We want a remote-controlled slope mower for our dealers to sell to solar farms and bank-mowing contractors. Today their people walk steep grass with strimmers, and somebody slips every season. Our operator should stand on safe ground with a hand-held remote. Expect about 150 a year. It will sell at around 35,000 euros, so parts and labour should stay under 18,000. How and where it gets made is up to you.

It has to work on 41 degrees unaided, with one corner pointing uphill, and on 55 degrees held by a rope, on banks up to 20 m long. It must change direction up there without tearing the turf or losing its grip. I want at least 1.1 m of cut in a normal straight pass, a cutting height we can set from the remote anywhere between 100 and 125 mm, and 7 km/h on the way to the job. It should run an hour and a half at full load on one fill of petrol, and fuel and oil must keep flowing whichever way it stands on the slope.

The panels' lower edges are 1 m off the ground and it has to pass under them, everything on top included. Gates are 1.6 m wide, and so is the customers' trailer, which has a 2 m bed. Keep it under 450 kg ready to work so that an ordinary car can tow it. Stones must not fly out at the panels. One stop button on the machine has to kill the engine, the blades and the drive, and hold it where it stands, even on the bank. It lives outdoors in wet grass and dust, and dealers have to be able to service it with normal tools.

# The design

**Staying on the bank**

I start with the slope. At an estimated 372 kg, 41° pulls the machine downhill with 372 × 9.81 × sin 41° = 2.4 kN, which is 486 Nm at the axles of 406 mm tyres. The ground must give a grip of tan 41° = 0.87, so hardly any is left over. That rules out skid steering as the normal way to turn: scrubbing the tyres sideways would spend the grip that holds the machine. Instead all four wheels swivel together, without end stops, and the body keeps its heading while the wheels point where it should go.

The steering axes stand on a 1,024 mm square. Each wheel sits 28 mm off its axis, so the half-track is never below 484 mm. With a corner uphill, the centre of gravity may lie up to 484 / (tan 41° × cos 45°) = 787 mm high before it tips. The engine's top is at 695 mm, so this looks safe, but it needs a tilt test.

**Driving a wheel that never stops turning**

A hydraulic motor in each hub would be simple, but its hoses would wind up. I put two 52 Nm orbital motors on the frame, each driving the two legs of one side by a pair of XPZ belts. A shaft runs down inside each swivel tube to a 16:32 bevel pair, and a 10:36 chain drives the axle. With 118 and 140 mm pulleys the ratio is 8.5. At 88% efficiency each wheel gets 52 × 8.5 × 0.88 / 2 = 195 Nm, against 122 Nm needed on 41° when all four share. If one pair loses its grip, the other needs 243 Nm a wheel, which only the motors' peak of 275 Nm covers, before rolling drag.

The 28 mm offset is deliberate. It is the tyre's radius over the leg's ratio of 7.2, so the wheel's push and the shaft's reaction cancel about the steering axis.

Four steering motors would need four drivers and sensors to stay in step. The cost limit favours one worm gear motor and one 422-link chain round all four legs. It gives 65 × 34/10 = 221 Nm, about 195 after drag, against an estimated 168 Nm on 41°. The worm holds the angle. There is no angle sensor, so the operator watches the wheels.

The swivel tube is 42CrMo4, 45 mm outside and 25 mm inside. I estimate 705 Nm in it on 41°, which is 87 MPa nominal and about 200 MPa in the collar's fillet, against 330 endured. A 40 mm tube would have 132 and about 297. That is a thin margin, and a leg that breaks on the bank lets the machine tumble. The price is friction: of the 168 Nm for steering on 41°, the bushes take 105 × 45/40 = 118, where 40 mm ones would take 105.

**Cutting in any direction**

Because the machine also travels sideways, two blades in a row would cut full width one way and half the other. Four 505 mm blades on the deck's two axes cut 2 × 362.5 + 505 = 1,230 mm both ways. Their circles miss each other by 8 mm, so they need no timing. The price is the diagonal heading, where the cut narrows to 1,018 mm and leaves an 8 mm strip.

At 3,250 rpm and 40 Nm the blades take 13.6 kW. Climbing 41° at 8 km/h takes another 2.4 kN × 2.2 m/s = 5.3 kW. I choose a 17.9 kW V-twin. It cannot do both in full, so the operator slows down in heavy grass.

To change the height I could lift the deck under a fixed engine, but 50 mm of lift over the 362 mm to a spindle would tilt the belts by 8°. So engine, pump, tanks, winch and deck rise together on four 25 mm bars, inside a wheel frame that carries legs, steering and travel motors. Hoses and cables that cross the lift need slack for its stroke, which isn't in the model yet. The moving half is roughly 200 kg, or 2 kN; two self-locking actuators give 2 × 1,500 × 80/70 = 3.4 kN through cranks.

The deck's closed side lobes clear the blade tips by 7 mm. The end lobes are open to let grass in, so each has a slit rubber flap and 17 strands of chain. The chains end 6 mm above the blades and cannot swing into them.

**Rope, brakes and tanks**

On 55° the mower hangs with 372 × 9.81 × sin 55° = 3.0 kN, or 185 Nm on the full drum. The winch motor's 100 Nm spring brake holds 100 × 36/14 = 257 Nm there. The motor itself pulls only 2.0 kN on the full drum at rated torque, so the wheels must help it climb. At the motor's peak of 74 Nm on the first rope layer, 30° to one side, the rope's hoop would reach an estimated 340 MPa in S355, which is close to yield. A relief valve in the manifold, ahead of the winch motor's counterbalance valve, therefore limits the pull to the rated 52 Nm, for 340 × 52/74 = 239 MPa; climbing has no reserve of pull. The valve stands there so that it doesn't limit the hold, because lowering the mower on the full drum puts 185 × 14/36 = 72 Nm on the motor.

Spring-applied bands on the travel motors are the parking brakes. Pulled with 2.5 kN round 240° of a 112 mm drum, each holds 2,500 × (1 − e^(−0.24 × 4.19)) × 0.056 = 89 Nm dry and 65 damp; I estimate 47 on the more heavily loaded side. The stop button drops the main and ignition relays. That cuts ignition, clutch and steering, and vents the brake valve so that the springs close.

The petrol pick-up is weighted and hangs on a limp hose, and two float vents sit at the ends of the 16 l tank. The oil tank has its suction low in the middle and its breather on a tall neck.

**Making 150 a year**

At this volume press tools would not pay. Deck, hood, tanks and brackets are laser-cut, bent or rolled, and welded. Deck and frame are aluminium to hold the mass down. The outer skirt walls are welded to each other as well as to the top, and the closed ring stiffens it. All four legs are identical, so 600 gear cases a year justify a sand-casting pattern, which forms the crossed bores round one core. Arm covers and screens are thermoformed, with draft and round corners. Shafts and pulleys are turned. Engine, pump, motors, bearings, belts, chains, wheels and the radio control unit are bought.

Assembly starts with the deck, then engine, pump, electrics, fuel tank and winch. The wheel frame comes down over the bars, and oil tank and blades follow. The legs go in from below, then come steering chain, belts and covers. Each wheel is aligned through 16 mm holes in its leg pulley, with chain and belts on. The hood comes off with four screws and no cable, because the stop switch stands on the frame.

**Against the brief**

- Slope of 41°: brakes met, 65 Nm damp against 47. Drive not shown: that side asks about 47 × 8.5 / 2 = 200 Nm a wheel, over the rated 195, with rolling drag, fuel and oil on top. The motors' time at peak has to be worked out, or larger ones fitted. Grip and tipping to be tested.
- Slope of 55° on the rope: holding met, 257 against 185 Nm. Climbing needs a tyre grip of about 0.5, to be tested. Tipping there must be calculated from the centre of gravity and the rope's line.
- Banks of 20 m: met, with 26 m of rope.
- Turning without tearing turf: to be tested.
- Cut of 1.1 m: met in straight passes, 1,230 mm; 1,018 mm on the diagonal. With a corner uphill, passes along the bank or straight up it are diagonal and miss the 1.1 m. Would you accept that there?
- Height of 100 to 125 mm: met, 90 to 140 mm.
- Speed of 7 km/h: met, 8 km/h.
- Hand-held remote: the control unit on the machine is drawn, the handset is still missing from the model.
- Running time of 1.5 h: about 1.7 h, from 14.8 l usable at an assumed 8.5 l/h; to be tested.
- Fuel and oil on the slope: both tanks estimated good in any heading. On 55° the petrol must stay below 14.4 l and the oil between 5.5 and 6.9 l; to be tested, and so is the engine's own lubrication at these angles. Its maker's tilt limit comes first; if that is lower, the engine needs a dry sump.
- Panels at 1 m: met, 887 mm over the beacon.
- Gate and trailer: met, 1,640 mm long and 1,430 mm wide over the tyres at their widest.
- Mass: met, an estimated 372 kg, and still under 450 with fuel and oil on top.
- Stones: to be tested.
- Stop button: provided as asked; holding on the bank to be tested.
- Weather and dust: sealed bearings and mostly coated steel, though axles and spindles are bare and need a rust-proof finish outside their fits; to be tested.
- Service with normal tools: met for covers, belts and wheel alignment, with keys, spanners and a straightedge; pressed-on wheel hubs need a puller.
- Cost of 18,000 euros: not costed; parts and hours must be priced before release. One steering motor, identical legs and the lack of press tools serve it.

One more thing to test is the exhaust. Its outlet moves with the deck behind a fixed shield. With a closed hole for the raised deck, it would blow partly on the shield's edge at middle heights, and hot gas thrown back can light dry grass. So the opening is 60 mm wide and runs down through the shield's lower edge, which leaves the outlet free over its full 50 mm of travel. With the deck raised, the winch's cover passes that edge by only 2 mm. Sheet-metal tolerances can use that up, so the shield must be cut back there.

design.py (build123d, millimetres) builds the pieces and their assembly, and ends with product, the parts list, where each made piece names the folder of its shop programs. Its other words: bodies: what moves as one, the first standing still; joins: how the copies of a body hold; joints: a tree, each at 0 in the pose drawn; stops: copies that meet at the end of a range; loops: pins that close a linkage; couples: gears, screws, belts and cables; rolls: how it runs on the floor; springs: their two ends; cables: drawn only; order: each copy with the way it comes from, and how far; show: about six seconds of the product at work; along: threaded on before the wire is fixed; bends: pressed aside as the other moves; yearly: how many are made in a year; spec: the ratings, loads, sizes and flows of such a product; drives: what moves each axis. Part 1 of 5:

FILE: design.py
"""Radio-controlled slope mower: four driven, steered wheels, four blades, a low hood and a winch."""

from contextlib import contextmanager
from math import acos, asin, atan2, copysign, cos, degrees, hypot, pi, radians, sin, tan

from build123d import *


# Fits
PRESS = 0.02  # a housing's bore under its bearing, which a shoulder locates
BOND = 0.02  # a housing's bore over a bearing that slides in to a shoulder, wet with retaining compound
BUSH_PRESS = 0.06  # a bore under its bush
SEAT = 0.01  # a shaft's seat over its bearing
TIGHT = 0.04  # a shaft over a hub that is pressed on, and keyed as well
SLIP = 0.03  # a shaft under its keyed hub
RUN = 0.08  # a journal under its bush, a spigot under its bore
CUT = 0.3  # a laser-cut hole over what goes into it
EDGE = 0.5  # lead-in chamfers
FILLET = 1  # at a loaded shoulder: the corner radius of a 6006
PITCH = {3: 0.5, 4: 0.7, 5: 0.8, 6: 1, 7: 0.75, 8: 1.25, 9.525: 1.5875, 10: 1.5, 11.11: 1.27, 12: 1.75, 18: 1.5, 36: 2}
CLEAR = {3: 3.4, 4: 4.5, 5: 5.5, 6: 6.6, 8: 9, 10: 11, 12: 13.5}
KEYS = {15: (5, 5, 3), 17: (5, 5, 3), 20: (6, 6, 3.5), 25: (8, 7, 4), 25.4: (6.35, 6.35, 3.5), 30: (8, 7, 4)}  # DIN 6885, and 1/4 inch: width, height, depth in the shaft
END_KEYS = {15: 25, 20: 14, 25: 20, 30: 25}  # their length
BEARINGS = {"6005": (25, 32, 47, 12), "6006": (30, 38.2, 55, 13), "6205": (25, 33.6, 52, 15), "6305": (25, 36.6, 62, 17), "6905": (25, 30, 42, 9)}  # all sealed both sides
THRUST_T = 3  # a plain ring between a bearing and a keyed hub
SAE_PILOT, SAE_BOLTS, MOTOR_SHOULDER = 82.5, 106.4, 15  # SAE A two-bolt flange
CHAIN_PITCH, CHAIN_ROLLER, CHAIN_INSIDE, CHAIN_WIDE, CHAIN_HIGH, TOOTH_WIDE = 12.7, 8.5, 7.75, 14.5, 11.8, 7.2  # ISO 606 08B-1
XPZ, SPB = (8.5, 2, 8, 11), (14, 3.5, 12, 17.5)  # V-belts: pitch width, back over the pitch line, height, depth of the groove
V_HALF, GROOVES = 18, (-6, 6)  # two XPZ grooves to ISO 4183
SMALL_TEETH, ROLLER_TEETH, WINCH_TEETH, STEER_TEETH, LARGE_TEETH = 10, 12, 14, 34, 36

# Legs
LEG = 512  # steering axes from the middle, both ways
STEER = 12
TYRE_D, TYRE_W, RIM_D, LUGS = 406, 165, 203, 18
AXLE_Z, GEAR_Z = TYRE_D / 2, 457
BEVEL_MODULE, PINION_TEETH, CROWN_TEETH, BEVEL_FACE = 2.5, 16, 32, 14  # 195 Nm at the wheel give 160 MPa in the roots and 930 MPa on the flanks
WHEEL_X = round(AXLE_Z * PINION_TEETH / CROWN_TEETH * SMALL_TEETH / LARGE_TEETH)  # so far out, the wheel rolls round its steering axis, and its drive puts no torque on the steering
WHEEL_PCD, HOUSING_PCD, GEAR_PCD, CAP_PCD, SWIVEL_PCD, BUSH_PCD = 100, 84, 72, 66, 78, 80
HOUSING_LONG, HOUSING_SPIGOT, SPINDLE_HOUSING_D, AXLE_HOUSING_D, AXLE_STEP = 70, 5, 74, 69, 18
CASE_X, CASE_T, CASE_DEEP, CASE_WALL, CASE_LID_T = -68, 6, 32, 4, 2  # 530 Nm on 41 degrees give 170 MPa in S355
CASE_IN = CASE_X - CASE_T
CASE_OUT = CASE_IN - CASE_DEEP
CASE_ROUNDS = [(32, 487, 10), (-32, 487, 10), (110, 310, 205), (0, AXLE_Z, 86)]
CASE_BOSSES = [(2, 0.92), (3, 0.8), (5, 0.2), (6, 0.3), (6, 0.8)]  # edge of the outline, and how far along it
LEG_CHAIN_X, SPROCKET_BACK, SPROCKET_FRONT, HUB_BORE, HUB_D, HUB_BACK, HUB_FRONT = -92, 16, 6, 30, 60, 22, 12
TENSION_PIVOT, TENSION_ROLLER, TENSION_D, TENSION_WIDE, TENSION_T = (-44, 395), (-55, 322), 30, 15, 8
TENSION_ANGLE, TENSION_SCREW, TENSION_NOSE, TENSION_BLOCK, TENSION_SCREW_X = 163, 20, 13, (14, 18, 12), CASE_IN - 5.5  # 8 mm of screw take up 6 mm of chain
PINION_BORE, PINION_FRONT, PINION_SEAT, PINION_BACK, CROWN_FRONT, CROWN_BACK = 15, 28, 46, 55, 16, 44  # from where the shafts meet
GEAR_D, GEAR_BORE, CROWN_BORE, NECK_BORE, GEAR_END, GEAR_TOP, GEAR_SPIGOT, GEAR_RIB = 75, 56, 84, 55, 47, 47, 4, 8
GEAR_SIDE, GEAR_CORNER, GEAR_JOINT, GEAR_PILOT, GEAR_LIP, NECK_THREAD, FLANGE_THREAD = 92, 10, -46, 50, 6, 13.6, 16
NEAR_BEARING, FAR_BEARING, SEAL_BORE, SEAL_D = -CROWN_BACK - THRUST_T - 12, 26, 28, 40
CORD, CORD_SEAT = 1.5, 2  # O-rings in the chamfers of all three mouths, squeezed 22%, keep the lubricant in
GEAR_BORES = [(CROWN_BORE, -14), (72, -9), (GEAR_BORE, GEAR_END)]  # diameter, and the x where it ends
SWIVEL_D, SWIVEL_BUSH_D, BUSH_FLANGE, SWIVEL_Z, THRUST_Z = 45, 50, 2.5, GEAR_Z + GEAR_TOP, 525  # 705 Nm on 41 degrees bend the swivel with 87 MPa, 200 in the collar's fillet, and it endures 330
COLLAR_D, COLLAR_FILLET, BUSH_MOUTH, BUSH_RECESS = 55, 2.5, 3, 59  # the swivel's thrust collar, its two fillets, and the wrapped bush's radius that clears the upper one
WIPER_Z, WIPER_D, WIPER_WIDE = 520, 63, 4  # on the collar, between its fillets
HEAD_D, HEAD_Z, HEAD_TOP, NIPPLE_Z = 70, 519.5, 589.5, 555  # its foot passes 1.5 over the heads of the neck's screws
CHAIN_Z, BELT_Z, BELT_RIM, KING_TOP, TAPER_TOP, TAPER_FLANGE, ACCESS_D = 603, 632, 26, 649, 10.5, 98, 16
LEG_PULLEY, MOTOR_PULLEY, IDLER_D, IDLER_WIDE = 140, 118, 80, 28
ROLLER_FLANGE, ROLLER_HALF = 62, 12
ROLLER_D, ROLLER_RIB, ROLLER_SEAT, ROLLER_PIN = 34, 45, 8.7, 18
PULLEY_Z, IDLER_Z = BELT_Z - BELT_RIM / 2, BELT_Z - IDLER_WIDE / 2 - 1

# Wheel frame; an arm's x runs outward from its steering axis, a side's x outward from the middle
GUIDE, GUIDE_D, GUIDE_Z, GUIDE_TOP, BAR_D, STROKE = 338, 50, 385, 584, 25, 50
ARM = hypot(LEG - GUIDE, LEG - GUIDE)
RAIL, RAIL_WALL, RAIL_Z, PLATE_Z, PLATE_TOP, MOTOR_PLATE_TOP, CARRIER_TOP = 40, 5, 550, 570, 578, 580, 590
RAIL_OUT, RAIL_HALF = GUIDE + RAIL / 2, GUIDE - RAIL / 2 - 0.5
BRACE_Z, BRACE_SLOPE, BRACE_ENDS = 555, 16, (17, 30)
ARM_ROLLERS, COVER_POST, HOOD_POST = [(-144, -76), (-144, 76)], -85, -205
GUARD_D, GUARD_R, GUARD_OUT, GUARD_BACK, GUARD_Z, GUARD_BOLT = 16, 72, 52, -45, 535, 10
MOTOR_X, MOTOR_SLIDE, MOTOR_IDLERS = 268, (-16, 2), [(294, -103), (294, 103)]  # the belts' path is 2840 as drawn, and 2872 at the tight end
IDLER_SLIDE, IDLER_WAY = 24, 120  # with the motor's idlers slid back it is 2793, for putting the belts on
CARRIER_BOLTS, CARRIER_END, JACK_X, JACK_T, JACK_Z = [(246, -82), (246, 82), (378, -15)], 408, 412, 12, 586
DRUM_D, LINING_T, BAND_T, BAND_WIDE, BAND_Z, BAND_PIN = 112, 3, 1.5, 25, 605.5, 334
BAND_R = DRUM_D / 2 + 0.5 + LINING_T
BAND_WRAP, BAND_TAIL, BAND_END, ANCHOR_T = 240, 49, 12, 12  # degrees on the drum; from there to the anchor's bolt, and on to the end
BRAKE_X, BRAKE_LONG, BRAKE_HALF, BRAKE_FOOT = 382, 52, 24, 11
BRAKE_Y, BRAKE_Z = BAND_R - 7, CARRIER_TOP + BRAKE_HALF  # of the cylinder's rod
STEER_X, STEER_SLIDE, STEER_ROLLERS, STEER_PCD, STEER_HUB = 266, 14, [(407, -45), (407, 45)], 76, 32  # the slide takes up 28 mm, more than a pair of links
CRANKS, CRANK_ARM, CRANK_TIE, CRANK_PUSH, CRANK_T = (-205, 280), 70, 50, 80, 10
CRANK_SWING = degrees(asin(STROKE / 2 / CRANK_ARM))
CRANK_X, EYE_WIDE, PIN_D, PIN_LONG, ACTUATOR_AT, FOOT_Z = RAIL_OUT + 2, 15.6, 12, 16, (60, 475), 332
BAFFLE_X, BAFFLE_Z, BAFFLE_Y, BAFFLE_T, BAFFLE_BOLTS = 412, 446, (-245, 85), 1.5, (-165, -105)

# Deck, drawn at the top of its stroke
DECK_Z, DECK_TOP, DECK_T, DECK_WALL = 130, 305, 6, 4
DECK_UNDER = DECK_TOP - DECK_T
DECK_END, DECK_SIDE, LOBE_R, RECESS_R, END_CORNER, SIDE_CORNER = 780, 626, 400, 226, (655, 310), (284, 530)  # 1640 over the bumpers
MOUTH_Z, MOUTH_TOP, MOUTH_FOOT, FLAP_Z, FLAP_T, FLAP_BOLT_Z = 265, 70, 40, 115, 4, 276
FLAP_BOLTS, FLAP_SLITS = (-24, -8, 8, 24), (-24, -16, -8, 0, 8, 16, 24)  # degrees round the lobe
CURTAIN_X, CURTAIN_SCREWS, STRANDS, STRAND_PITCH, LINKS, LINK_PITCH = 662, [(-23, y) for y in (-190, 0, 190)], 17, 25, 6, 24  # too short to swing into a blade
BUMPER_D, BUMPER_OFF, SKID_D, SKID_Z, TAB_T = 22, 29, 20, 146, 4
TAB_HOLES, STRAP_HOLES, CLIP_HOLE, CLIP_T = [(-22, -17), (-22, 17)], (182, 226), 166, 3
BLADE_LONG, BLADE_WIDE, BLADE_T, BLADE_Z, BLADE_BOLTS, BLADE_EDGE, BLADE_BEVEL, BLADE_HUB_D = 505, 60, 5, 140, 56, 110, 30, 79
SPINDLE = (1230 - BLADE_LONG) / 2
BLADE_PULLEY, DRIVEN_PULLEY, CLUTCH_PULLEY, PUMP_PULLEY, B_RIM = 112, 125, 140, 125, 22
PUMP_BELT_Z, CLUTCH_BELT_Z, BLADE_BELT_Z, BELT_BOX_Z, BELT_BOX_R = 275, 215, 190, 170, 130
CLUTCH_POST, CLUTCH_PIN, CLUTCH_FACE, CLUTCH_EAR_Z, CLUTCH_LEAD = (0, 130), 12, 232, 260, (30, -160)
# Sprung idlers on the slack runs: pivot, wheel and tail (length and heading from the pivot), the wheel's diameter, the arm's swing
JOCKEYS = {CLUTCH_BELT_Z: ((280, 58), (95, 180), (80, 90), 100, [-6, 6]),  # 300 N in the slack run
           BLADE_BELT_Z: ((155, -216), (110, 60), (100, -45), 140, [-15, 12])}  # 420 N and 138 degrees on the driver pass 48 Nm, and 39 with the belt 1% longer; three blades ask 34.5
JOCKEY_WIDE, JOCKEY_RACE, SPRING_HOLE = 24, (-4, 14), 9
IDLER_SPRINGS = {CLUTCH_BELT_Z: (2.8, 22, 22, 158, 169), BLADE_BELT_Z: (4, 32, 32, 277, 296.3)}  # wire, outside, turns, eye to eye, anchor to tail; they pull 250 and 520 N
SPINDLE_CAP_T, BLADE_BORE, BLADE_WASHER_T = 3, 25, 4
BELT_POST, PUMP_HUB, SHIMS = (345, 175), 15, 3
ENGINE_PCD, ENGINE_PLATE_T, CRANKSHAFT_D = 254, 10, 25.4  # 3/8-16 UNC on a 10 inch circle, 1 inch shaft tapped 7/16-20 UNF
PUMP, SERVO, VALVE, FILTER, COOLER, FAN_Z = (-230, -204), (-245, -75), (-230, 65), (-265, 200), (-346, -122), 460
LEVER_X, LEVER_Z, LEVER_ARM, LEVER_T = -280, 380, 40, 8
FUEL_TANK, OIL_TANK = (315, 490, 470, 205), (405, 525, 440, 185)  # inner and outer face, length, height; 16 l and 9 l
TANK_Z, TANK_T, TANK_END_T, TANK_FOOT = 318, 2, 3, 16
FILLER_BORE, FILLER_NECK, SPIGOT_LONG = 42, 28, 16
FILLER_D, FILLER_Z, FILLER_RISE, FILLER_LONG, FILLER_SLOT = 50, 488, 25, 77, (501, 122, 64)  # the petrol filler stands out through a slot: middle, length, width
HOSE_CLAMPS = {(30, 162.5): 0, (200, 162.5): 0, (280, 0): 90}  # and the heading of the hoses there
# In any heading on 41 degrees the petrol's pick-up is covered down to 0.5 l, and one of the two vents is clear up to 15.3 l (14.4 l on 55)
FUEL_PORTS, FUEL_VENTS, PICK_UP, PICK_UP_SIZE = [(0, 380)], [(402, -210), (402, 210)], (430, 170), (14, 45)
PICK_UP_Z = TANK_Z + TANK_T + PICK_UP_SIZE[0] / 2
# The oil tank runs with 6.5 l of the 8.5 l fill. In any heading on 41 degrees its suction is covered from 3.9 l and its breather clear up to 8.2 l (5.5 and 6.9 l on 55)
OIL_PORTS, OIL_GLASS, OIL_FILLER, OIL_NECK = [(0, 338), (-65, 366)], (0, 447), (480, 0), 66
BATTERY, BATTERY_SIZE, BATTERY_RODS = (130, -452), (181, 77, 167), 106
CONTROL, CONTROL_FEET, CONTROL_SCREWS = (-55, -440), [(-45, -26), (45, -26)], [(x, z) for x in (-50, 50) for z in (360, 442)]
CONTROL_TOP, CONTROL_DEEP, SOCKET_Z, SIGNAL_PLUG, POWER_PLUG = 458, 80, 470, (10, 14, 10, 14), (32, 18, 20, 22)  # a plug's width, depth, and length in and over its socket
SOCKETS = [((12 * k - 48, -30), SIGNAL_PLUG, k - 4) for k in range(9)] + [((40 * k, -62), POWER_PLUG, 8 * k) for k in (-1, 0, 1)]  # place, plug, and where its key stands
PLUGS = [f"Plug {code}" for code in "ABCDEFGHJ"] + [f"Power plug {code}" for code in "ABC"]
RELAYS, FUSES, HORN = (-200, -430), (110, -532), (150, -285)
FUSE_BOX, GLAND_LONG = (90, 32, 60), 10
FUSE_GLANDS = [(-35, 60, 6), (35, 60, 6), (-15, 60, 10), (18, 60, 7), (2, 60, 5), (-45, 10, 6), (45, 40, 6), (-45, 30, 5)]  # x, z and the cable's diameter
BOARD, BOARD_HOLES, BOARD_Z, RELAY_BOX, GLAND_Z, TERMINALS = (96, 104), (86, 70), 19, (110, 140, 52), 26, (-36, -20, 0, 20, 37)
STARTER, POLE, CRANK_END = (-85, -135), 72, CLUTCH_BELT_Z - B_RIM / 2 + 0.5
MOTOR_PORTS, MOTOR_PORT_OUT, ROD_END, BALL_D = [(-21, -65), (21, -65)], 64, 36, 15.9

# Winch and exhaust
WINCH, WINCH_MOTOR, WINCH_PIVOT, WINCH_BAR = (648, 405), (513, 373), (760, 408), (757, 370)  # x, z
WINCH_SLIDE = 7  # the motor slides back in slots, for 2% of wear in the chain's 48 links
CHEEK_Y, CHEEK_T, CHEEK_FEET, CHEEK_FOOT_Y, WINCH_PCD, MOTOR_TURN = 73, 5, (580, 715), 138, 65, 65
LIFTING_EYE, CHEEK_HOLES = (90, 95, 36, 18), [(16, 68, 165), (9, 74, 135), (9, 68, 290)]  # radius and angle about the drum, outside, hole; and diameter, radius, angle
BARREL_D, BARREL_HALF, DISC_D, WINCH_CHAIN_Y, WINCH_POSTS, WINCH_COVER_Y = 50, 65, 156, 108, [(84, -13), (81, 27)], 126
WINCH_SPAN = hypot(WINCH[0] - WINCH_MOTOR[0], WINCH[1] - WINCH_MOTOR[1])
ROPE_D, ROPE_HOLE, ROPE_MOUTH, ROPE_HOLE_Z, DRUM_CAP_T = 8, 14, 20, -52, 16
HOOP_D, HOOP_WALL, HOOP_TOP, HOOP_BEND, HOOP_FLAT, HOOP_PIN, HOOP_WASHER = 25, 4, 675, 55, 40, 14, 2.5
HOOP_DRAIN, HOOP_DRAIN_AT = 5, 56  # on the inside of each leg, for the plating bath and for rain
HOOP_Y, HOOP_PIN_Y = CHEEK_Y + CHEEK_T + HOOP_WASHER + HOOP_D / 2, CHEEK_Y + CHEEK_T + 2 * (HOOP_WASHER + HOOP_WALL)
FAIRLEAD_D, FAIRLEAD_HALF, FAIRLEAD_BUSH = 28, CHEEK_Y - 0.3, 15
HOOK_WIRE, HOOK_LONG, HOOK_ENDS = 12, 100, (26, 12)
EYE_D, EYE_BORE, EYE_LONG, EYE_MOUTH = 32, 14, 26, 7
EYE_X = WINCH_PIVOT[0] - (HOOP_D + EYE_D) / 2
HOOP_BACK, HOOP_STOP_D, HOOP_STOP_ARM = 20, 14, 51  # how far the hoop leans back, and the pin that it meets there
SILENCER, SILENCER_D, SILENCER_HALF, PIPE_Y, PIPE_Z, PORT_X, OUTLET_Y = (505, 504), 100, 220, 150, 420, 250, 200
PANEL_X, SHIELD_AT, SHIELD_R, SHIELD_HALF, SHIELD_T, SHIELD_WRAP = 500, (533, 517), 65, 270, 1.2, 135
PANEL_T, SHIELD_HOLE, SHIELD_PITCH, SHIELD_SCREWS = 2, 22, 60, [(517, y) for y in (-216, -72, 72, 216)]

# Hood and covers
HEIGHT, LID_T, HOOD_Z, HOOD_CORNER, HOOD_WAIST, HOOD_R = 825, 2.5, 622, (525, 325), 465, 700
LID_FLAT, LID_DROOP, LID_BEND, LID_BULGE = 546, 27, 10, 17
POST_T, POST_WIDE, POST_LEAN, SIDE_T = 3, 62, 28, 1.5
GRILLE_Z, GRILLE_TOP, GRILLE_OUT, GRILLE_LEAN, GRILLE_R, GRILLE_SLOTS, GRILLE_TIE = 694, 786, 608, 8, 600, (20, 43, 66), 5
STOP_AT, STOP_FLOOR = (350, 20), 762
COVER_Z, COVER_R, COVER_BACK, COVER_HALF, COVER_TOP, COVER_SEAT, COVER_T = 544, 84, -164, 138, (652, 660, 692), 666, 2  # formed from 3 mm sheet
COVER_PLATE, COVER_PLATE_Z = (42, 28, 2), COVER_SEAT + 2.2  # the sheet stays thicker on the flat seat
COVER_BLISTER = (0.2, 56, 20, 4)  # over each end of the guard hoop: how far back along the side, length, height, rise
SCREEN_Z, SCREEN_TOP, SCREEN_BACK, SCREEN_FOOT, SCREEN_R, SCREEN_T = 312, 618, 452, 604, 700, 2.9  # formed from 4 mm sheet
SCREEN_LEAN, SCREEN_BROW, WALL_DRAFT, WALL_LEAN, DRAFT = 10, 20, 21, 5, 3
SCREEN_NOTCHES, LAMP_D, LAMP_HOLES = (-170, -85, 0, 85, 170), 7.2, [(197, 350), (210, 353), (221, 361), (228, 373)]
LAMP_THREAD, LAMP_LONG, LAMP_NUT = 7, 14, 2.5
LATCH_Z, LATCH_T, LATCH_HOLES = 418, 6, [(143, -10), (143, 10)]
BEACON, BEACON_Z, STALK_D, STALK_Z, STALK_BEND, STALK_HOLE = (-307, -566), 838, 16, 450, 40, 70
STALK_LUG, STALK_FOOT, STALK_SCREWS = 12, 5, [(-18, 0), (18, 0)]

CUTS, KEEPS = Mode.SUBTRACT, Mode.INTERSECT
MIDDLE = ((0, 0),)


# ---------------------------------------------------------------- sketches and features


def polar(r, angle, about=(0, 0)):
    return about[0] + r * cos(radians(angle)), about[1] + r * sin(radians(angle))


def circle_of(pcd, count, start=0, about=(0, 0)):
    return [polar(pcd / 2, start + 360 * k / count, about) for k in range(count)]


def pair(apart, about=(0, 0), angle=0):
    return circle_of(apart, 2, angle, about)


def corners(w, h):
    return [(x * w / 2, y * h / 2) for x in (-1, 1) for y in (-1, 1)]


def flat(v):
    return v.X, v.Y


def outline(*points):
    """A polygon; a third number rounds that corner."""
    with BuildSketch() as sketch:
        with BuildLine():
            Polyline(*[p[:2] for p in points], close=True)
        make_face()
        for p in points:
            if len(p) > 2:
                fillet(sketch.vertices().sort_by_distance((*p[:2], 0))[0], p[2])
    return sketch.sketch


def oblong(x0, x1, y0, y1, r=0):
    return outline(*[(x, y, r) if r else (x, y) for x, y in ((x0, y0), (x1, y0), (x1, y1), (x0, y1))])


def discs(d, at=MIDDLE):
    with BuildSketch() as sketch:
        with Locations(*at):
            Circle(d / 2)
    return sketch.sketch


def slots(long, wide, at=MIDDLE, angle=0):
    with BuildSketch() as sketch:
        with Locations(*at):
            SlotOverall(long, wide, rotation=angle)
    return sketch.sketch


def hexagons(across, at=MIDDLE):
    with BuildSketch() as sketch:
        with Locations(*at):
            RegularPolygon(across / 2, 6, major_radius=False)
    return sketch.sketch


def trace(start, *steps):
    """Edges from start: a point gives a line to it, two points an arc through the first to the second."""
    edges = []
    for step in steps:
        arc = isinstance(step[0], tuple)
        edges.append(Edge.make_three_point_arc(start, *step) if arc else Edge.make_line(start, step))
        start = step[1] if arc else step
    return edges


def region(edges):
    return Face(Wire(edges))


def contacts(rounds):
    """Where a taut loop meets each circle (x, y, r), and how far it wraps it, in degrees. The loop runs anticlockwise; a negative r presses on it from outside."""
    leaves = [degrees(atan2(b[1] - a[1], b[0] - a[0]) - acos((a[2] - b[2]) / hypot(b[0] - a[0], b[1] - a[1]))) for a, b in zip(rounds, rounds[1:] + rounds[:1])]
    return [(leaves[k - 1], (leaves[k] - leaves[k - 1]) % 360 - 360 * (c[2] < 0)) for k, c in enumerate(rounds)]


def loop(rounds):
    """The arcs and tangents of that loop, beginning where it leaves the first circle."""
    marks = [[polar(c[2], on + wrap * f, c) for f in (0, 0.5, 1)] for c, (on, wrap) in zip(rounds, contacts(rounds))]
    steps = [s for c, m in zip(rounds[1:] + rounds[:1], marks[1:] + marks[:1]) for s in ([m[0], (m[1], m[2])] if c[2] else [m[0]])]
    return trace(marks[0][2], *steps)


def beside(edge, f, left):
    return flat(edge @ f + Vector(0, 0, 1).cross(edge % f) * left)


def alongside(edges, left):
    return trace(beside(edges[0], 0, left), *[beside(e, 1, left) if e.geom_type == GeomType.LINE else (beside(e, 0.5, left), beside(e, 1, left)) for e in edges])


def shortened(edges, by, at_end=None):
    first, *middle, last = edges
    return [Edge.make_line(first @ 0 + first % 0 * by, first @ 1), *middle, Edge.make_line(last @ 0, last @ 1 - last % 1 * (at_end or by))]


def opened(edges):
    """A closed path with a seam in the middle of its first straight."""
    first, *rest = edges
    return shortened([Edge.make_line(first @ 0.5, first @ 1), *rest, Edge.make_line(first @ 0, first @ 0.5)], 0.25)


def band(edges, a, b):
    """The section of a sheet or chain that runs along the edges, from a to b on their left."""
    one, other = alongside(edges, a), alongside(edges, b)
    if (edges[0] @ 0 - edges[-1] @ 1).length < 1e-6:
        return Face(Wire(one), [Wire(other)])
    return region([*one, Edge.make_line(one[-1] @ 1, other[-1] @ 1), *other[::-1], Edge.make_line(other[0] @ 0, one[0] @ 0)])


def upright(edge, f, way=1):
    """The vertical plane that touches an edge of the plan at f; its x runs along the edge (way -1: against it)."""
    return Plane(edge @ f, x_dir=edge % f * way, z_dir=(edge % f * way).cross(Vector(0, 0, 1)))


def slab(sketch, z0, z1, on=Plane.XY, mode=Mode.ADD):
    extrude(on.offset(z0) * sketch, amount=abs(z1 - z0), dir=on.z_dir * (1 if z1 > z0 else -1), mode=mode)


def rods(d, z0, z1, at=MIDDLE, on=Plane.XY):
    slab(discs(d, at), z0, z1, on)


def holes(d, z0, z1, at=MIDDLE, on=Plane.XY):
    slab(discs(d, at), z0, z1, on, CUTS)


def spun(sketch, on=Plane.XY, at=(0, 0), mode=Mode.ADD):
    """Revolves a half section (r, z) about the plane's normal."""
    origin = on.from_local_coords(at)
    revolve(Plane(origin, x_dir=on.x_dir, z_dir=-on.y_dir) * sketch, Axis(origin, on.z_dir), mode=mode)


def tapped(d, mouth, end, at=MIDDLE, on=Plane.XY):
    """Blind tapped holes, drilled three pitches deeper than the thread."""
    way, core = (1 if end > mouth else -1), round(d - PITCH[d] + 0.01, 1) / 2
    floor = end + way * 3 * PITCH[d]
    for spot in at:
        spun(outline((0, mouth), (d / 2, mouth), (d / 2, end), (core, end), (core, floor), (0, floor + way * core * tan(radians(31)))), on, spot, CUTS)


def stepped(z0, outside, inside=(), edge=EDGE):
    """The half section of a turned piece from z0 up: (diameter, where it ends) outside and inside; corners that stand out are chamfered."""
    stairs = lambda steps: [p for (d, z), below in zip(steps, [z0, *[s[1] for s in steps]]) for p in ((d / 2, below), (d / 2, z))]
    ring = [Vector(p) for p in stairs(outside) + (stairs(inside)[::-1] if inside else [(0, outside[-1][1]), (0, z0)])]
    points = []
    for a, b, c in zip(ring[-1:] + ring, ring, ring[1:] + ring):
        proud = edge and b.X > 0 and (b - a).cross(c - b).Z > 0 and min((b - a).length, (c - b).length) > 2.2 * edge
        points += [b + (a - b).normalized() * edge, b + (c - b).normalized() * edge] if proud else [b]
    return outline(*map(flat, points))


def keyway(bore, z0, z1):
    w, h, deep = KEYS[bore]
    slab(oblong(0, bore / 2 + h - deep + 0.3, -w / 2, w / 2), z0, z1, mode=CUTS)


def key_seat(d, z, long):
    slab(slots(long, KEYS[d][0], [(0, z)], 90), d / 2 - KEYS[d][2], d, Plane.YZ, CUTS)


def end_seat(d, end):
    """A seat for a square-ended key, open at the shaft's end."""
    key_seat(d, end, 2 * END_KEYS[d] + KEYS[d][0])


def fitted_key(d, z, long):
    w, h, deep = KEYS[d]
    slab(slots(long, w, [(0, z)], 90), d / 2 - deep, d / 2 - deep + h, Plane.YZ)


def v_section(belt, r, z, out, deep):
    half = lambda x: belt[0] / 2 + x * tan(radians(V_HALF))
    return outline((r + out, z - half(out)), (r + out, z + half(out)), (r - deep, z + half(-deep)), (r - deep, z - half(-deep)))


def v_groove(belt, d, z):
    spun(v_section(belt, d / 2, z, belt[1] + 1, belt[3] - belt[1]), mode=CUTS)


def pitch_r(teeth):
    return CHAIN_PITCH / 2 / sin(pi / teeth)


def tip_d(teeth):
    return round(2 * pitch_r(teeth) + 5.5)


def tooth_gap(teeth, turn=0):
    """One gap of a sprocket to ISO 606: flank, roller seat, flank."""
    centre, seat, flank = polar(pitch_r(teeth), turn), CHAIN_ROLLER / 2 + 0.125, round(20 + 100 / teeth)
    a, b = polar(seat, turn + 90 + flank, centre), polar(seat, turn - 90 - flank, centre)
    return trace(polar(7, turn + flank, a), a, (polar(seat, turn + 180, centre), b), polar(7, turn - flank, b))


def cut_teeth(teeth, z):
    gaps = [tooth_gap(teeth, 360 * (k + 0.5) / teeth) for k in range(teeth)]
    slab(Sketch([region([*g, Edge.make_line(g[-1] @ 1, g[0] @ 0)]) for g in gaps]), z - TOOTH_WIDE / 2, z + TOOTH_WIDE / 2, mode=CUTS)


def flange(root, out, toward, wide, t, angle, r, long=0):
    """A bend and its flange at a sheet's edge; root is the middle of that edge on the inner face. Gives the flange's inner face, z through the sheet."""
    on = Plane(root, x_dir=out, z_dir=Vector(out).cross(Vector(toward)))
    end = polar(r, angle - 90, (0, r))
    slab(band(trace((0, 0), (polar(r, angle / 2 - 90, (0, r)), end), *[polar(long, angle, end)] * bool(long)), 0, -t), -wide / 2, wide / 2, on)
    way = lambda a: on.from_local_coords(polar(1, a)) - on.origin
    return Plane(on.from_local_coords(end), x_dir=way(angle), z_dir=way(angle - 90))


def tube(edges, d, wall=0, on=Plane.XY):
    path = on * Wire(edges)
    sweep(Plane(path @ 0, z_dir=path % 0) * (discs(d) - discs(d - 2 * wall) if wall else discs(d)), path)


# ---------------------------------------------------------------- outlines that several pieces share

CASE_PATH = loop(CASE_ROUNDS)
BOSS_SPOTS = [beside(CASE_PATH[k], f, -5) for k, f in CASE_BOSSES]
TENSION_PLACE = Pos(polar(CASE_ROUNDS[2][2], TENSION_ANGLE, CASE_ROUNDS[2])) * Rot(0, 0, TENSION_ANGLE)  # on the case's rim, x outward
GEAR_SCREWS, NECK_SCREWS = corners(*[GEAR_SIDE - 2 * GEAR_CORNER] * 2), [polar(SWIVEL_PCD / 2, angle) for angle in (60, 120, 240, 300)]
DECK_HALF = [(END_CORNER[0], -END_CORNER[1], 0), (DECK_END - LOBE_R, 0, LOBE_R), (*END_CORNER, 0), (LEG, LEG, -RECESS_R),
             (*SIDE_CORNER, 0), (0, DECK_SIDE - LOBE_R, LOBE_R), (-SIDE_CORNER[0], SIDE_CORNER[1], 0), (-LEG, LEG, -RECESS_R)]
DECK_PATH = loop(DECK_HALF + [(-x, -y, r) for x, y, r in DECK_HALF])
WALL_TRIMS = {k: DECK_WALL * tan(radians((DECK_PATH[k - 1] % 1).get_angle(DECK_PATH[k] % 0)) / 2) for k in (0, 3, 6, 9)}  # the walls meet at their inner edges, and the weld fills the open corner
END_PATH, RECESS_PATH, SIDE_PATH = (shortened(DECK_PATH[k:k + 3], WALL_TRIMS[k], WALL_TRIMS[k + 3]) for k in (0, 3, 6))
BUMPER_PATH = alongside(shortened(END_PATH, 42), -BUMPER_OFF)
SKID_PATH = alongside(shortened(SIDE_PATH, 4), -TAB_T - SKID_D / 2)
TAB_PLANES = [Plane(END_PATH[k] @ f + Vector(0, 0, DECK_TOP), x_dir=upright(END_PATH[k], f).z_dir, z_dir=(0, 0, 1)) for k, f in ((0, 0.55), (1, 0.5), (2, 0.45))]
STRAP_PLANES = [upright(SIDE_PATH[0], 0.22), upright(SIDE_PATH[2], 0.78)]
CLIP_PLANES = [upright(SIDE_PATH[1], f) for f in (0.2, 0.8)]
SPINDLES = circle_of(2 * SPINDLE, 4)
BELT_BOX_PATH = loop([(*s, BELT_BOX_R) for s in SPINDLES])
BELT_POSTS = [flat(Vector(BELT_POST).rotate(Axis.Z, 90 * k)) for k in range(4)]
HOOD_PATH = loop([(HOOD_CORNER[0], -HOOD_CORNER[1], 0), (HOOD_WAIST + HOOD_R, 0, -HOOD_R), (*HOOD_CORNER, 0), (0, 0, 0)])[:3]
GUARD_PATH = trace((GUARD_BACK, -GUARD_R), (GUARD_OUT, -GUARD_R), ((GUARD_OUT + GUARD_R, 0), (GUARD_OUT, GUARD_R)), (GUARD_BACK, GUARD_R))
HOOP_PATH = loop([(HOOP_Y, -HOOP_FLAT / 2, 0), *[(s * (HOOP_Y - HOOP_BEND), HOOP_TOP - WINCH_PIVOT[1] - HOOP_BEND, HOOP_BEND) for s in (1, -1)], (-HOOP_Y, -HOOP_FLAT / 2, 0)])[:5]
WINCH_COVER_PATH = loop([(0, 0, 83), (WINCH_SPAN + 22, 4, 56)])
STALK_REACH, STALK_TURN = hypot(BEACON[0] + GUIDE, BEACON[1] + GUIDE), degrees(atan2(BEACON[1] + GUIDE, BEACON[0] + GUIDE))
STALK_PATH = loop([(GUIDE_D / 2 + STALK_LUG + STALK_FOOT, STALK_Z, 0), (STALK_REACH - STALK_BEND, STALK_Z + STALK_BEND, STALK_BEND), (STALK_REACH, BEACON_Z, 0)])[:3]
PULL_RODS = [y - CRANK_ARM * cos(radians(CRANK_SWING)) for y in CRANKS]
PUSH_PIN = polar(CRANK_PUSH, -90 - CRANK_SWING, (CRANKS[0], RAIL_Z))
ACTUATOR_LONG = hypot(ACTUATOR_AT[0] - PUSH_PIN[0], ACTUATOR_AT[1] - PUSH_PIN[1])
FOOT_SCREWS = pair(30, angle=90)
BAND_PATH = trace((BAND_PIN + BAND_END, BAND_R), (MOTOR_X, BAND_R), tuple(polar(BAND_R, 90 + BAND_WRAP * f, (MOTOR_X, 0)) for f in (0.5, 1)))
BAND_PATH += trace(flat(BAND_PATH[1] @ 1), flat(BAND_PATH[1] @ 1 + BAND_PATH[1] % 1 * (BAND_TAIL + BAND_END)))
BAND_ENDS = [upright(BAND_PATH[0], BAND_END / BAND_PATH[0].length), upright(BAND_PATH[2], BAND_TAIL / BAND_PATH[2].length)]  # the band's inner face at its two bolts
BRAKE_SCREWS = pair(2 * BRAKE_HALF + 16, (BRAKE_X - 8, BRAKE_Y), 90)
VENT_PLANES, GLASS_PLANE = [Plane((*spot, TANK_Z + FUEL_TANK[3])) for spot in FUEL_VENTS], Plane((OIL_TANK[1], *OIL_GLASS), z_dir=(1, 0, 0))
UNIT_SCREWS = {"Pump servo": (SERVO, pair(36)), "Valve block": (VALVE, pair(60)), "Oil filter": (FILTER, pair(44)), "Oil cooler": (COOLER, pair(56, angle=90)),
               "Relay box": (RELAYS, pair(60, angle=90)), "Fuse box": (FUSES, pair(60)), "Horn": (HORN, pair(30))}


def cover_sides(back):
    """The lower edge of an arm cover, as far as x = back."""
    half = COVER_R + (COVER_HALF - COVER_R) * back / COVER_BACK
    return loop([(back, -half, 0), (0, 0, COVER_R), (back, half, 0)])[:3]


def lobe_plane(angle):
    """Touches the outside of the deck's end wall."""
    return Plane(polar(LOBE_R, angle, (DECK_END - LOBE_R, 0)), x_dir=polar(1, angle + 90), z_dir=polar(1, angle))


def wall_plane(hand):
    """The inner face of a screen's side wall, which lies on the latch: x outward along it, z through the wall."""
    out = Vector(polar(1, -hand * WALL_DRAFT))
    away = Vector(0, hand * tan(radians(WALL_LEAN)), 1).cross(out).normalized() * hand
    return Plane((GUIDE, hand * GUIDE, LATCH_Z), x_dir=out, z_dir=away)


def screen_axis():
    """The plane whose z is the leaning axis of a screen's bowed front; its x points inward."""
    return Plane(Pos(SCREEN_FOOT, 0, SCREEN_Z) * Rot(0, -SCREEN_LEAN, 0) * Pos(-SCREEN_R, 0, 0) * Rot(0, 0, 180))


def lamp_plane(y, z):
    """Touches the outside of a screen's front there."""
    axis = screen_axis()
    out = axis.from_local_coords(polar(1, 180 + degrees(asin(y / SCREEN_R)))) - axis.origin
    foot = axis.origin + out * SCREEN_R
    return Plane(foot + axis.z_dir * ((z - foot.Z) / axis.z_dir.Z), x_dir=axis.z_dir, z_dir=out)


def jockey_spots(z):
    """The pivot, the wheel, the tail and the spring's anchor of the idler on the belt at z."""
    pivot, wheel, (long, angle), *_ = JOCKEYS[z]
    tail = polar(long, angle, pivot)
    return pivot, polar(*wheel, pivot), tail, polar(IDLER_SPRINGS[z][-1], angle + 90, tail)


def tank_feet(tank):
    near, far, long, _ = tank
    return [(x, s * (long / 2 + TANK_END_T + TANK_FOOT)) for x in (near + 30, far - 30) for s in (-1, 1)]


# ---------------------------------------------------------------- deck


def make_deck_top():
    with BuildPart() as part:
        slab(region(DECK_PATH), DECK_UNDER, DECK_TOP)
        both = lambda spots: spots + [(-x, -y) for x, y in spots]
        through = lambda d, spots: holes(d, DECK_UNDER, DECK_TOP, spots)
        through(70, MIDDLE)
        through(62 + CUT, SPINDLES)
        through(SAE_PILOT + CUT, [PUMP])
        through(14, [CLUTCH_LEAD])
        through(CLEAR[12], corners(2 * GUIDE, 2 * GUIDE))
        through(CLEAR[10], circle_of(ENGINE_PCD, 4, 45) + pair(SAE_BOLTS, PUMP, 90))
        through(CLEAR[8], [CLUTCH_POST, *HOSE_CLAMPS, *[p for z in JOCKEYS for p in jockey_spots(z)[::3]]])
        through(CLEAR[8], BELT_POSTS + [p for s in SPINDLES for p in circle_of(HOUSING_PCD, 4, 45, s)] + [(x, s * CHEEK_FOOT_Y) for x in CHEEK_FEET for s in (-1, 1)])
        through(CLEAR[6], both([flat(tab.from_local_coords(p)) for tab in TAB_PLANES for p in TAB_HOLES] + [(RAIL_OUT + 6, y + p[1]) for y in PULL_RODS for p in FOOT_SCREWS]))
        through(CLEAR[6], both([(CURTAIN_X + x, y) for x, y in CURTAIN_SCREWS]))
        through(CLEAR[6], [(-y, x) for x, y in tank_feet(FUEL_TANK)] + [(-x, -y) for x, y in tank_feet(OIL_TANK)] + pair(BATTERY_RODS, BATTERY, 90))
        through(CLEAR[6], [(at[0] + x, at[1] + y) for at, spots in [*UNIT_SCREWS.values(), (CONTROL, CONTROL_FEET)] for x, y in spots])
    return part.part


def make_deck_side_wall():
    with BuildPart() as part:
        slab(band(SIDE_PATH, 0, DECK_WALL), DECK_Z, DECK_UNDER)
        for plane in STRAP_PLANES:
            holes(CLEAR[6], 1, -DECK_WALL - 1, [(0, z) for z in STRAP_HOLES], plane)
        for plane in CLIP_PLANES:
            holes(CLEAR[6], 1, -DECK_WALL - 1, [(0, CLIP_HOLE)], plane)
    return part.part


def make_deck_corner_wall():
    with BuildPart() as part:
        slab(band(RECESS_PATH, 0, DECK_WALL), DECK_Z, DECK_UNDER)
    return part.part


def make_deck_end_wall():
    with BuildPart() as part:
        slab(band(END_PATH[1:2], 0, DECK_WALL), MOUTH_Z, DECK_UNDER)
        long = END_PATH[0].length
        leg = outline((0, DECK_Z), (MOUTH_FOOT, DECK_Z, 8), (MOUTH_TOP, MOUTH_Z, 25), (long, MOUTH_Z), (long, DECK_UNDER), (0, DECK_UNDER))
        slab(leg, 0, -DECK_WALL, upright(END_PATH[0], 0))
        slab(leg, 0, DECK_WALL, upright(END_PATH[2], 1, -1))
        for angle in FLAP_BOLTS:
            holes(CLEAR[6], 1, -20, [(0, FLAP_BOLT_Z)], lobe_plane(angle))
    return part.part


def make_flap():
    with BuildPart() as part:
        slab(band(shortened(END_PATH, 25), DECK_WALL, DECK_WALL + FLAP_T), FLAP_Z, FLAP_BOLT_Z + 12)
        for angle in FLAP_BOLTS:
            holes(CLEAR[6], 1, -20, [(0, FLAP_BOLT_Z)], lobe_plane(angle))
        for angle in FLAP_SLITS:
            slab(oblong(-2, 2, FLAP_Z - 1, MOUTH_Z - 10), 1, -20, lobe_plane(angle), CUTS)
    return part.part


def make_flap_strip():
    with BuildPart() as part:
        slab(band(shortened(END_PATH, 40), DECK_WALL + FLAP_T, DECK_WALL + FLAP_T + 3), FLAP_BOLT_Z - 11, FLAP_BOLT_Z + 11)
        for angle in FLAP_BOLTS:
            holes(CLEAR[6], 1, -20, [(0, FLAP_BOLT_Z)], lobe_plane(angle))
    return part.part


def make_curtain_bar():
    half = STRANDS * STRAND_PITCH / 2 + 6
    with BuildPart() as part:
        slab(oblong(-32, 14, -half, half, 5), -TAB_T, 0)
        holes(CLEAR[6], -TAB_T, 0, CURTAIN_SCREWS)
    return part.part


def make_bumper():
    with BuildPart() as part:
        tube(BUMPER_PATH, BUMPER_D, 2)
    return part.part


def make_bumper_tab():
    with BuildPart() as part:
        slab(outline((-34, -32, 8), (BUMPER_OFF + 4, -16, 3), (BUMPER_OFF + 4, 16, 3), (-34, 32, 8)), 0, TAB_T)
        holes(CLEAR[6], 0, TAB_T, TAB_HOLES)
        slab(slots(24, 9, [(-4, 0)], 90), 0, TAB_T, mode=CUTS)
    return part.part


def make_side_rail():
    with BuildPart() as part:
        tube(SKID_PATH, SKID_D, 2)
    return part.part


def make_rail_strap():
    with BuildPart() as part:
        slab(oblong(-12, 12, SKID_Z - 8, STRAP_HOLES[1] + 14, 4), 0, TAB_T)
        holes(CLEAR[6], 0, TAB_T, [(0, z) for z in STRAP_HOLES])
    return part.part


def make_rail_clip():
    with BuildPart() as part:
        slab(region(loop([(-21, SKID_Z, 5), (21, SKID_Z, 5), (0, CLIP_HOLE - 4, 16)])), 0, CLIP_T)
        holes(CLEAR[6], 0, CLIP_T, [(0, CLIP_HOLE)])
    return part.part


def make_belt_wall():
    before, arc, after = BELT_BOX_PATH[:3]
    with BuildPart() as part:
        slab(band(shortened([before, arc, after], before.length / 2), 0, 3), BELT_BOX_Z, DECK_UNDER)
    return part.part


def make_belt_cover():
    with BuildPart() as part:
        slab(region(BELT_BOX_PATH), -2, 0)
        holes(BLADE_HUB_D + 4, -2, 0, SPINDLES)  # it comes off over the hubs
        holes(CLEAR[8], -2, 0, BELT_POSTS)
    return part.part


def post(d, long, thread, both_ends=False):
    with BuildPart() as part:
        spun(stepped(0, [(d, long)]))
        tapped(thread, long, long - 2.5 * thread)
        if both_ends:
            tapped(thread, 0, 2.5 * thread)
    return part.part


def make_belt_cover_post():
    return post(20, DECK_UNDER - BELT_BOX_Z, 8, True)


def make_clutch_post():
    """Its pin stands loose in the slot of the clutch's ear, so that the field floats on its bearing"""
    with BuildPart() as part:
        spun(stepped(CLUTCH_EAR_Z - 12, [(CLUTCH_PIN, CLUTCH_EAR_Z + 4), (21, DECK_UNDER)]))
        tapped(8, DECK_UNDER, DECK_UNDER - 20)
    return part.part


def idler_post(z):
    """Carries an idler's arm, or the far end of its spring"""
    return post(30, DECK_UNDER - z - JOCKEY_RACE[1] - CRANK_T - 2, 8, True)


def make_short_idler_post():
    return idler_post(CLUTCH_BELT_Z)


def make_long_idler_post():
    return idler_post(BLADE_BELT_Z)


def idler_arm(z):
    """x runs from the pivot to the wheel"""
    _, (arm, heading), (long, angle), *_ = JOCKEYS[z]
    tail, half = polar(long, angle - heading), (heading - angle) / 2
    with BuildPart() as part:
        slab(region(loop([(0, 0, 17), (*tail, 11), (*polar(33 / sin(radians(half)), -half), -18), (arm, 0, 14)])), -CRANK_T / 2, CRANK_T / 2)
        for d, spot in ((16, (0, 0)), (10, (arm, 0)), (SPRING_HOLE, tail)):
            holes(d, -CRANK_T, CRANK_T, [spot])
    return part.part


def make_idler_arm():
    return idler_arm(CLUTCH_BELT_Z)


def make_blade_idler_arm():
    return idler_arm(BLADE_BELT_Z)


def make_engine_plate():
    with BuildPart() as part:
        slab(oblong(-110, 110, -110, 110, 20), 0, ENGINE_PLATE_T)
        holes(70, 0, ENGINE_PLATE_T)
        holes(CLEAR[10], 0, ENGINE_PLATE_T, circle_of(ENGINE_PCD, 4, 45))
    return part.part


def make_guide_bar():
    top = GUIDE_TOP + 2 + STROKE
    with BuildPart() as part:
        spun(stepped(DECK_TOP, [(BAR_D - RUN, top)]))
        tapped(12, DECK_TOP, DECK_TOP + 28)
        tapped(8, top, top - 20)
    return part.part


def make_rod_foot():
    with BuildPart() as part:
        slab(outline((-23, DECK_TOP), (23, DECK_TOP), (23, FOOT_Z + 13, 12), (-23, FOOT_Z + 13, 12)), 0, 12)
        holes(8, 0, 12, [(0, FOOT_Z)])
        tapped(6, -DECK_TOP, -DECK_TOP - 16, [(p[1], 6) for p in FOOT_SCREWS], Plane.XZ)
    return part.part


# ---------------------------------------------------------------- blades; z runs down from the deck's underside

HUB_END = DECK_UNDER - BLADE_Z - BLADE_T
LOWER_PULLEY = DECK_UNDER - BLADE_BELT_Z

def bearing_housing(far, outside):
    """With a 6205 at its flange, and the bearing far at its other end."""
    *_, d, wide = BEARINGS[far]
    with BuildPart() as part:
        spun(stepped(-HOUSING_SPIGOT, [(62, 0), (99, 12), (outside, HOUSING_LONG)], [(52 - PRESS, 15 - HOUSING_SPIGOT), (46, HOUSING_LONG - wide), (d - PRESS, HOUSING_LONG)]))
        holes(8, 0, 12, circle_of(HOUSING_PCD, 4, 45))
    return part.part


def make_bearing_housing():
    """The 6305 stands next to the pulleys, and takes the belts' pull"""
    return bearing_housing("6305", SPINDLE_HOUSING_D)


def make_axle_housing():
    return bearing_housing("6006", AXLE_HOUSING_D)


def sleeve(bore, d, long):
    with BuildPart() as part:
        spun(stepped(0, [(d, long)], [(bore, long)]))
    return part.part


def make_bearing_spacer():
    return sleeve(25.5, 31, HOUSING_LONG + HOUSING_SPIGOT - BEARINGS["6205"][3] - BEARINGS["6305"][3])


def make_thrust_ring():
    with BuildPart() as part:
        spun(stepped(0, [(31.5, THRUST_T)], [(25.2, THRUST_T)], 0.2))
    return part.part


def make_spindle_cap():
    """Covers the spindle's head and its upper bearing; z runs up from the deck."""
    with BuildPart() as part:
        spun(stepped(0, [(99, SPINDLE_CAP_T), (66, 9)]))
        spun(outline((0, 0), (21, 0), (20, 1), (20, 6), (0, 6)), mode=CUTS)
        holes(CLEAR[8], 0, SPINDLE_CAP_T, circle_of(HOUSING_PCD, 4, 45))
    return part.part


def make_pulley_spacer():
    with BuildPart() as part:
        spun(stepped(HOUSING_LONG + THRUST_T, [(40, LOWER_PULLEY - B_RIM / 2)], [(25, LOWER_PULLEY - B_RIM / 2)]))
        keyway(25, HOUSING_LONG, LOWER_PULLEY)
    return part.part


def make_spindle():
    """Its end is the blade's pilot: 0.03 of play leave 2 N of unbalance."""
    end = HUB_END + BLADE_T - 0.5
    with BuildPart() as part:
        spun(stepped(-HOUSING_SPIGOT - 5, [(33, -HOUSING_SPIGOT), (25 + SEAT, HOUSING_LONG - 1), (BLADE_BORE - SLIP, end)]))
        tapped(12, end, end - 25)
        key_seat(25, HUB_END - 42, 70)
    return part.part


def make_blade_pulley():
    with BuildPart() as part:
        spun(stepped(-B_RIM / 2, [(BLADE_PULLEY + 2 * SPB[1], B_RIM / 2)], [(25, B_RIM / 2)]))
        v_groove(SPB, BLADE_PULLEY, 0)
        keyway(25, -B_RIM, B_RIM)
    return part.part


def make_driven_pulley():
    hub = CLUTCH_BELT_Z - BLADE_BELT_Z - B_RIM / 2
    with BuildPart() as part:
        spun(stepped(-B_RIM / 2, [(DRIVEN_PULLEY + 2 * SPB[1], B_RIM / 2), (50, hub)], [(25, hub)]))
        v_groove(SPB, DRIVEN_PULLEY, 0)
        keyway(25, -hub, hub)
    return part.part


def make_engine_pulley():
    with BuildPart() as part:
        spun(stepped(-18, [(40, -B_RIM / 2), (PUMP_PULLEY + 2 * SPB[1], B_RIM / 2)], [(CRANKSHAFT_D, B_RIM / 2)]))
        v_groove(SPB, PUMP_PULLEY, 0)
        keyway(CRANKSHAFT_D, -18, B_RIM)
    return part.part


def make_pump_pulley_half():
    """Shims move from between the two halves to the outside to tighten the belt; z = 0 is the middle of the groove."""
    face, rim, foot = SHIMS / 2, PUMP_PULLEY / 2 + SPB[1] + 5, PUMP_PULLEY / 2 + SPB[1] - SPB[3]
    flank = lambda r: (r, SPB[0] / 2 + (r - PUMP_PULLEY / 2) * tan(radians(V_HALF)))
    with BuildPart() as part:
        spun(outline((8.5, face + EDGE), (8.5 + EDGE, face), (foot, face), flank(foot), flank(rim), (rim, 12.5), (20, 12.5), (20, PUMP_HUB), (8.5 + EDGE, PUMP_HUB), (8.5, PUMP_HUB - EDGE)))
        keyway(17, 0, PUMP_HUB)
    return part.part


def make_blade_hub():
    disc = DECK_UNDER - BELT_BOX_Z - 4
    with BuildPart() as part:
        spun(stepped(LOWER_PULLEY + B_RIM / 2, [(40, disc), (BLADE_HUB_D, HUB_END)], [(25, HUB_END)]))
        keyway(25, LOWER_PULLEY, HUB_END)
        holes(12, disc, HUB_END, pair(BLADE_BOLTS, angle=90))
    return part.part


def make_blade():
    """Turns clockwise as seen from above."""
    tip, half = BLADE_LONG / 2, BLADE_WIDE / 2
    end = (tip**2 - half**2) ** 0.5
    with BuildPart() as part:
        slab(region(trace((-end, -half), (end, -half), ((tip, 0), (end, half)), (-end, half), ((-tip, 0), (-end, -half)))), 0, BLADE_T)
        holes(BLADE_BORE, 0, BLADE_T)
        holes(CLEAR[12], 0, BLADE_T, pair(BLADE_BOLTS))
        for s in (1, -1):
            slab(outline((s * half, 0), (s * half, BLADE_T), (s * (half - BLADE_T / tan(radians(BLADE_BEVEL))), BLADE_T)), -s * (tip - BLADE_EDGE), -s * (tip + 1), Plane.YZ, CUTS)
    return part.part


# ---------------------------------------------------------------- legs; on the chain case's pieces z runs along the axle


def make_case_plate():
    with BuildPart() as part:
        slab(region(CASE_PATH), CASE_IN, CASE_X)
        holes(62 + CUT, CASE_IN, CASE_X, [(0, AXLE_Z)])
        holes(GEAR_PILOT + CUT, CASE_IN, CASE_X, [(0, GEAR_Z)])
        holes(CLEAR[8], CASE_IN, CASE_X, circle_of(HOUSING_PCD, 4, 45, (0, AXLE_Z)) + circle_of(GEAR_PCD, 4, 45, (0, GEAR_Z)))
        holes(10 + CUT, CASE_IN, CASE_X, [TENSION_PIVOT])
    return part.part


def make_case_rim():
    *centre, r = CASE_ROUNDS[2]
    half = degrees((TENSION_BLOCK[1] + CUT) / 2 / (r - CASE_WALL))
    with BuildPart() as part:
        slab(band(opened(CASE_PATH), 0, CASE_WALL), CASE_OUT, CASE_IN)
        notch = [polar(r + out, TENSION_ANGLE + turn, centre) for out, turn in ((-10, -half), (10, -half), (10, half), (-10, half))]
        slab(outline(*notch), CASE_IN - TENSION_BLOCK[2], CASE_IN, mode=CUTS)
    return part.part


def make_case_boss():
    with BuildPart() as part:
        spun(stepped(0, [(10, CASE_DEEP)]))
        tapped(5, 0, 12)
    return part.part


def make_case_lid():
    with BuildPart() as part:
        slab(region(CASE_PATH), CASE_OUT - CASE_LID_T, CASE_OUT)
        rods(15, CASE_OUT - CASE_LID_T, CASE_OUT, BOSS_SPOTS)
        holes(CLEAR[5], CASE_OUT - CASE_LID_T, CASE_OUT, BOSS_SPOTS)
    return part.part


def make_tension_block():
    """Welded into the rim, it carries the screw that sets the chain's tension from outside"""
    deep, wide, thick = TENSION_BLOCK
    with BuildPart() as part:
        slab(oblong(-deep, 0, -wide / 2, wide / 2), CASE_IN - thick, CASE_IN)
        holes(8, -deep, 0, [(0, TENSION_SCREW_X)], Plane.YZ)
    return part.part


def make_tension_arm():
    """Carries the chain's roller; the screw in the rim pushes its nose, and the pivot bolt locks it"""
    nose = flat((TENSION_PLACE * Pos(-TENSION_SCREW - TENSION_NOSE, 0)).position)
    with BuildPart() as part:
        slab(region(loop([(*TENSION_PIVOT, 12), (*nose, TENSION_NOSE), (*TENSION_ROLLER, 12)])), CASE_IN - TENSION_T, CASE_IN)
        holes(10, CASE_IN - TENSION_T, CASE_IN, [TENSION_PIVOT, TENSION_ROLLER])
    return part.part


def gear_case_body():
    """Square flange, barrel and neck, before the flange is faced; the origin is where the two shafts meet."""
    half = GEAR_SIDE / 2
    with BuildPart() as part:
        extrude(Plane.XZ * oblong(GEAR_JOINT - 2.8, -20, -half, half), amount=half, both=True, taper=1.5)
        fillet([e for e in part.edges() if abs(e.center().Y) > half - 1 and abs(e.center().Z) > half - 2], GEAR_CORNER - 1)
        spun(outline((0, -30), (half - 0.5, -30), (half - 0.5, -10, 6), (GEAR_D / 2, 0, 6), (GEAR_D / 2, GEAR_END), (0, GEAR_END)), Plane.YZ.rotated((-90, 0, 0)))
        spun(outline((0, 4), (33, 4), (44.5, 26, 10), (44.5, GEAR_TOP), (0, GEAR_TOP)))
        for spot in [polar(CAP_PCD / 2, angle) for angle in (0, 180, 270)]:  # ribs behind the cap's screws
            spun(outline((0, -25), (GEAR_RIB, -25), (GEAR_RIB, GEAR_END - 2, GEAR_RIB - 2), (0, GEAR_END - 2)), Plane.YZ, spot)
    return part.part


def make_gear_case():
    with BuildPart() as part:
        add(gear_case_body())
        split(bisect_by=Plane.YZ.offset(GEAR_JOINT))
        spun(stepped(GEAR_JOINT, GEAR_BORES, edge=0), Plane.YZ, mode=CUTS)
        holes(NECK_BORE, 0, GEAR_TOP)
        for d, mouth, way, on in ((CROWN_BORE, GEAR_JOINT, 1, Plane.YZ), (GEAR_BORE, GEAR_END, -1, Plane.YZ), (NECK_BORE, GEAR_TOP, -1, Plane.XY)):
            spun(outline((0, mouth), (d / 2 + CORD_SEAT, mouth), (d / 2, mouth + way * CORD_SEAT), (0, mouth + way * CORD_SEAT)), on, mode=CUTS)
        tapped(6, GEAR_TOP, GEAR_TOP - NECK_THREAD, NECK_SCREWS)
        tapped(5, GEAR_END, GEAR_END - 12, circle_of(CAP_PCD, 4), Plane.YZ)
        tapped(8, GEAR_JOINT, GEAR_JOINT + FLANGE_THREAD, GEAR_SCREWS, Plane.YZ)
    return part.part


def make_gear_foot():
    """Closes the gear case behind the crown wheel, and carries its bearing and the chain case."""
    half, low, top = GEAR_SIDE / 2, CASE_X - GEAR_SPIGOT, GEAR_JOINT + GEAR_LIP
    with BuildPart() as part:
        slab(oblong(-half, half, -half, half, GEAR_CORNER), CASE_X, GEAR_JOINT)
        rods(GEAR_PILOT, low, CASE_X)
        rods(CROWN_BORE - RUN, GEAR_JOINT, top)
        holes(47 - PRESS, NEAR_BEARING, top)
        holes(SEAL_D, low, NEAR_BEARING)
        chamfer([e for k in (0, -1) for e in part.edges().group_by(Axis.Z)[k]], EDGE)
        holes(CLEAR[8], CASE_X, GEAR_JOINT, GEAR_SCREWS)
        holes(14, CASE_X, CASE_X + 11, GEAR_SCREWS)
        tapped(8, CASE_X, CASE_X + 17, circle_of(GEAR_PCD, 4, 45))
    return part.part


def make_gear_cap():
    r, shoulder = (47 - PRESS) / 2, FAR_BEARING + 12
    with BuildPart() as part:
        spun(stepped(FAR_BEARING, [(GEAR_BORE - RUN, GEAR_END), (GEAR_D, GEAR_END + 6)]))
        spun(outline((0, FAR_BEARING), (r + EDGE, FAR_BEARING), (r, FAR_BEARING + EDGE), (r, shoulder), (20, shoulder), (20, GEAR_END), (0, GEAR_END)), mode=CUTS)
        holes(CLEAR[5], GEAR_END, GEAR_END + 6, circle_of(CAP_PCD, 4))
    return part.part


def make_cross_shaft():
    """In one piece with its sprocket, whose teeth lie about z = 0"""
    end = LEG_CHAIN_X - FAR_BEARING - 11.5
    with BuildPart() as part:
        spun(stepped(end, [(25 + SEAT, LEG_CHAIN_X - NEAR_BEARING), (SEAL_BORE, -TOOTH_WIDE / 2), (tip_d(SMALL_TEETH), TOOTH_WIDE / 2)]))
        cut_teeth(SMALL_TEETH, 0)
        tapped(8, end, end + 20)
        key_seat(25, LEG_CHAIN_X + (CROWN_FRONT + CROWN_BACK) / 2, CROWN_BACK - CROWN_FRONT)
    return part.part


def make_gear_spacer():
    return sleeve(25.5, 31, FAR_BEARING + CROWN_FRONT)
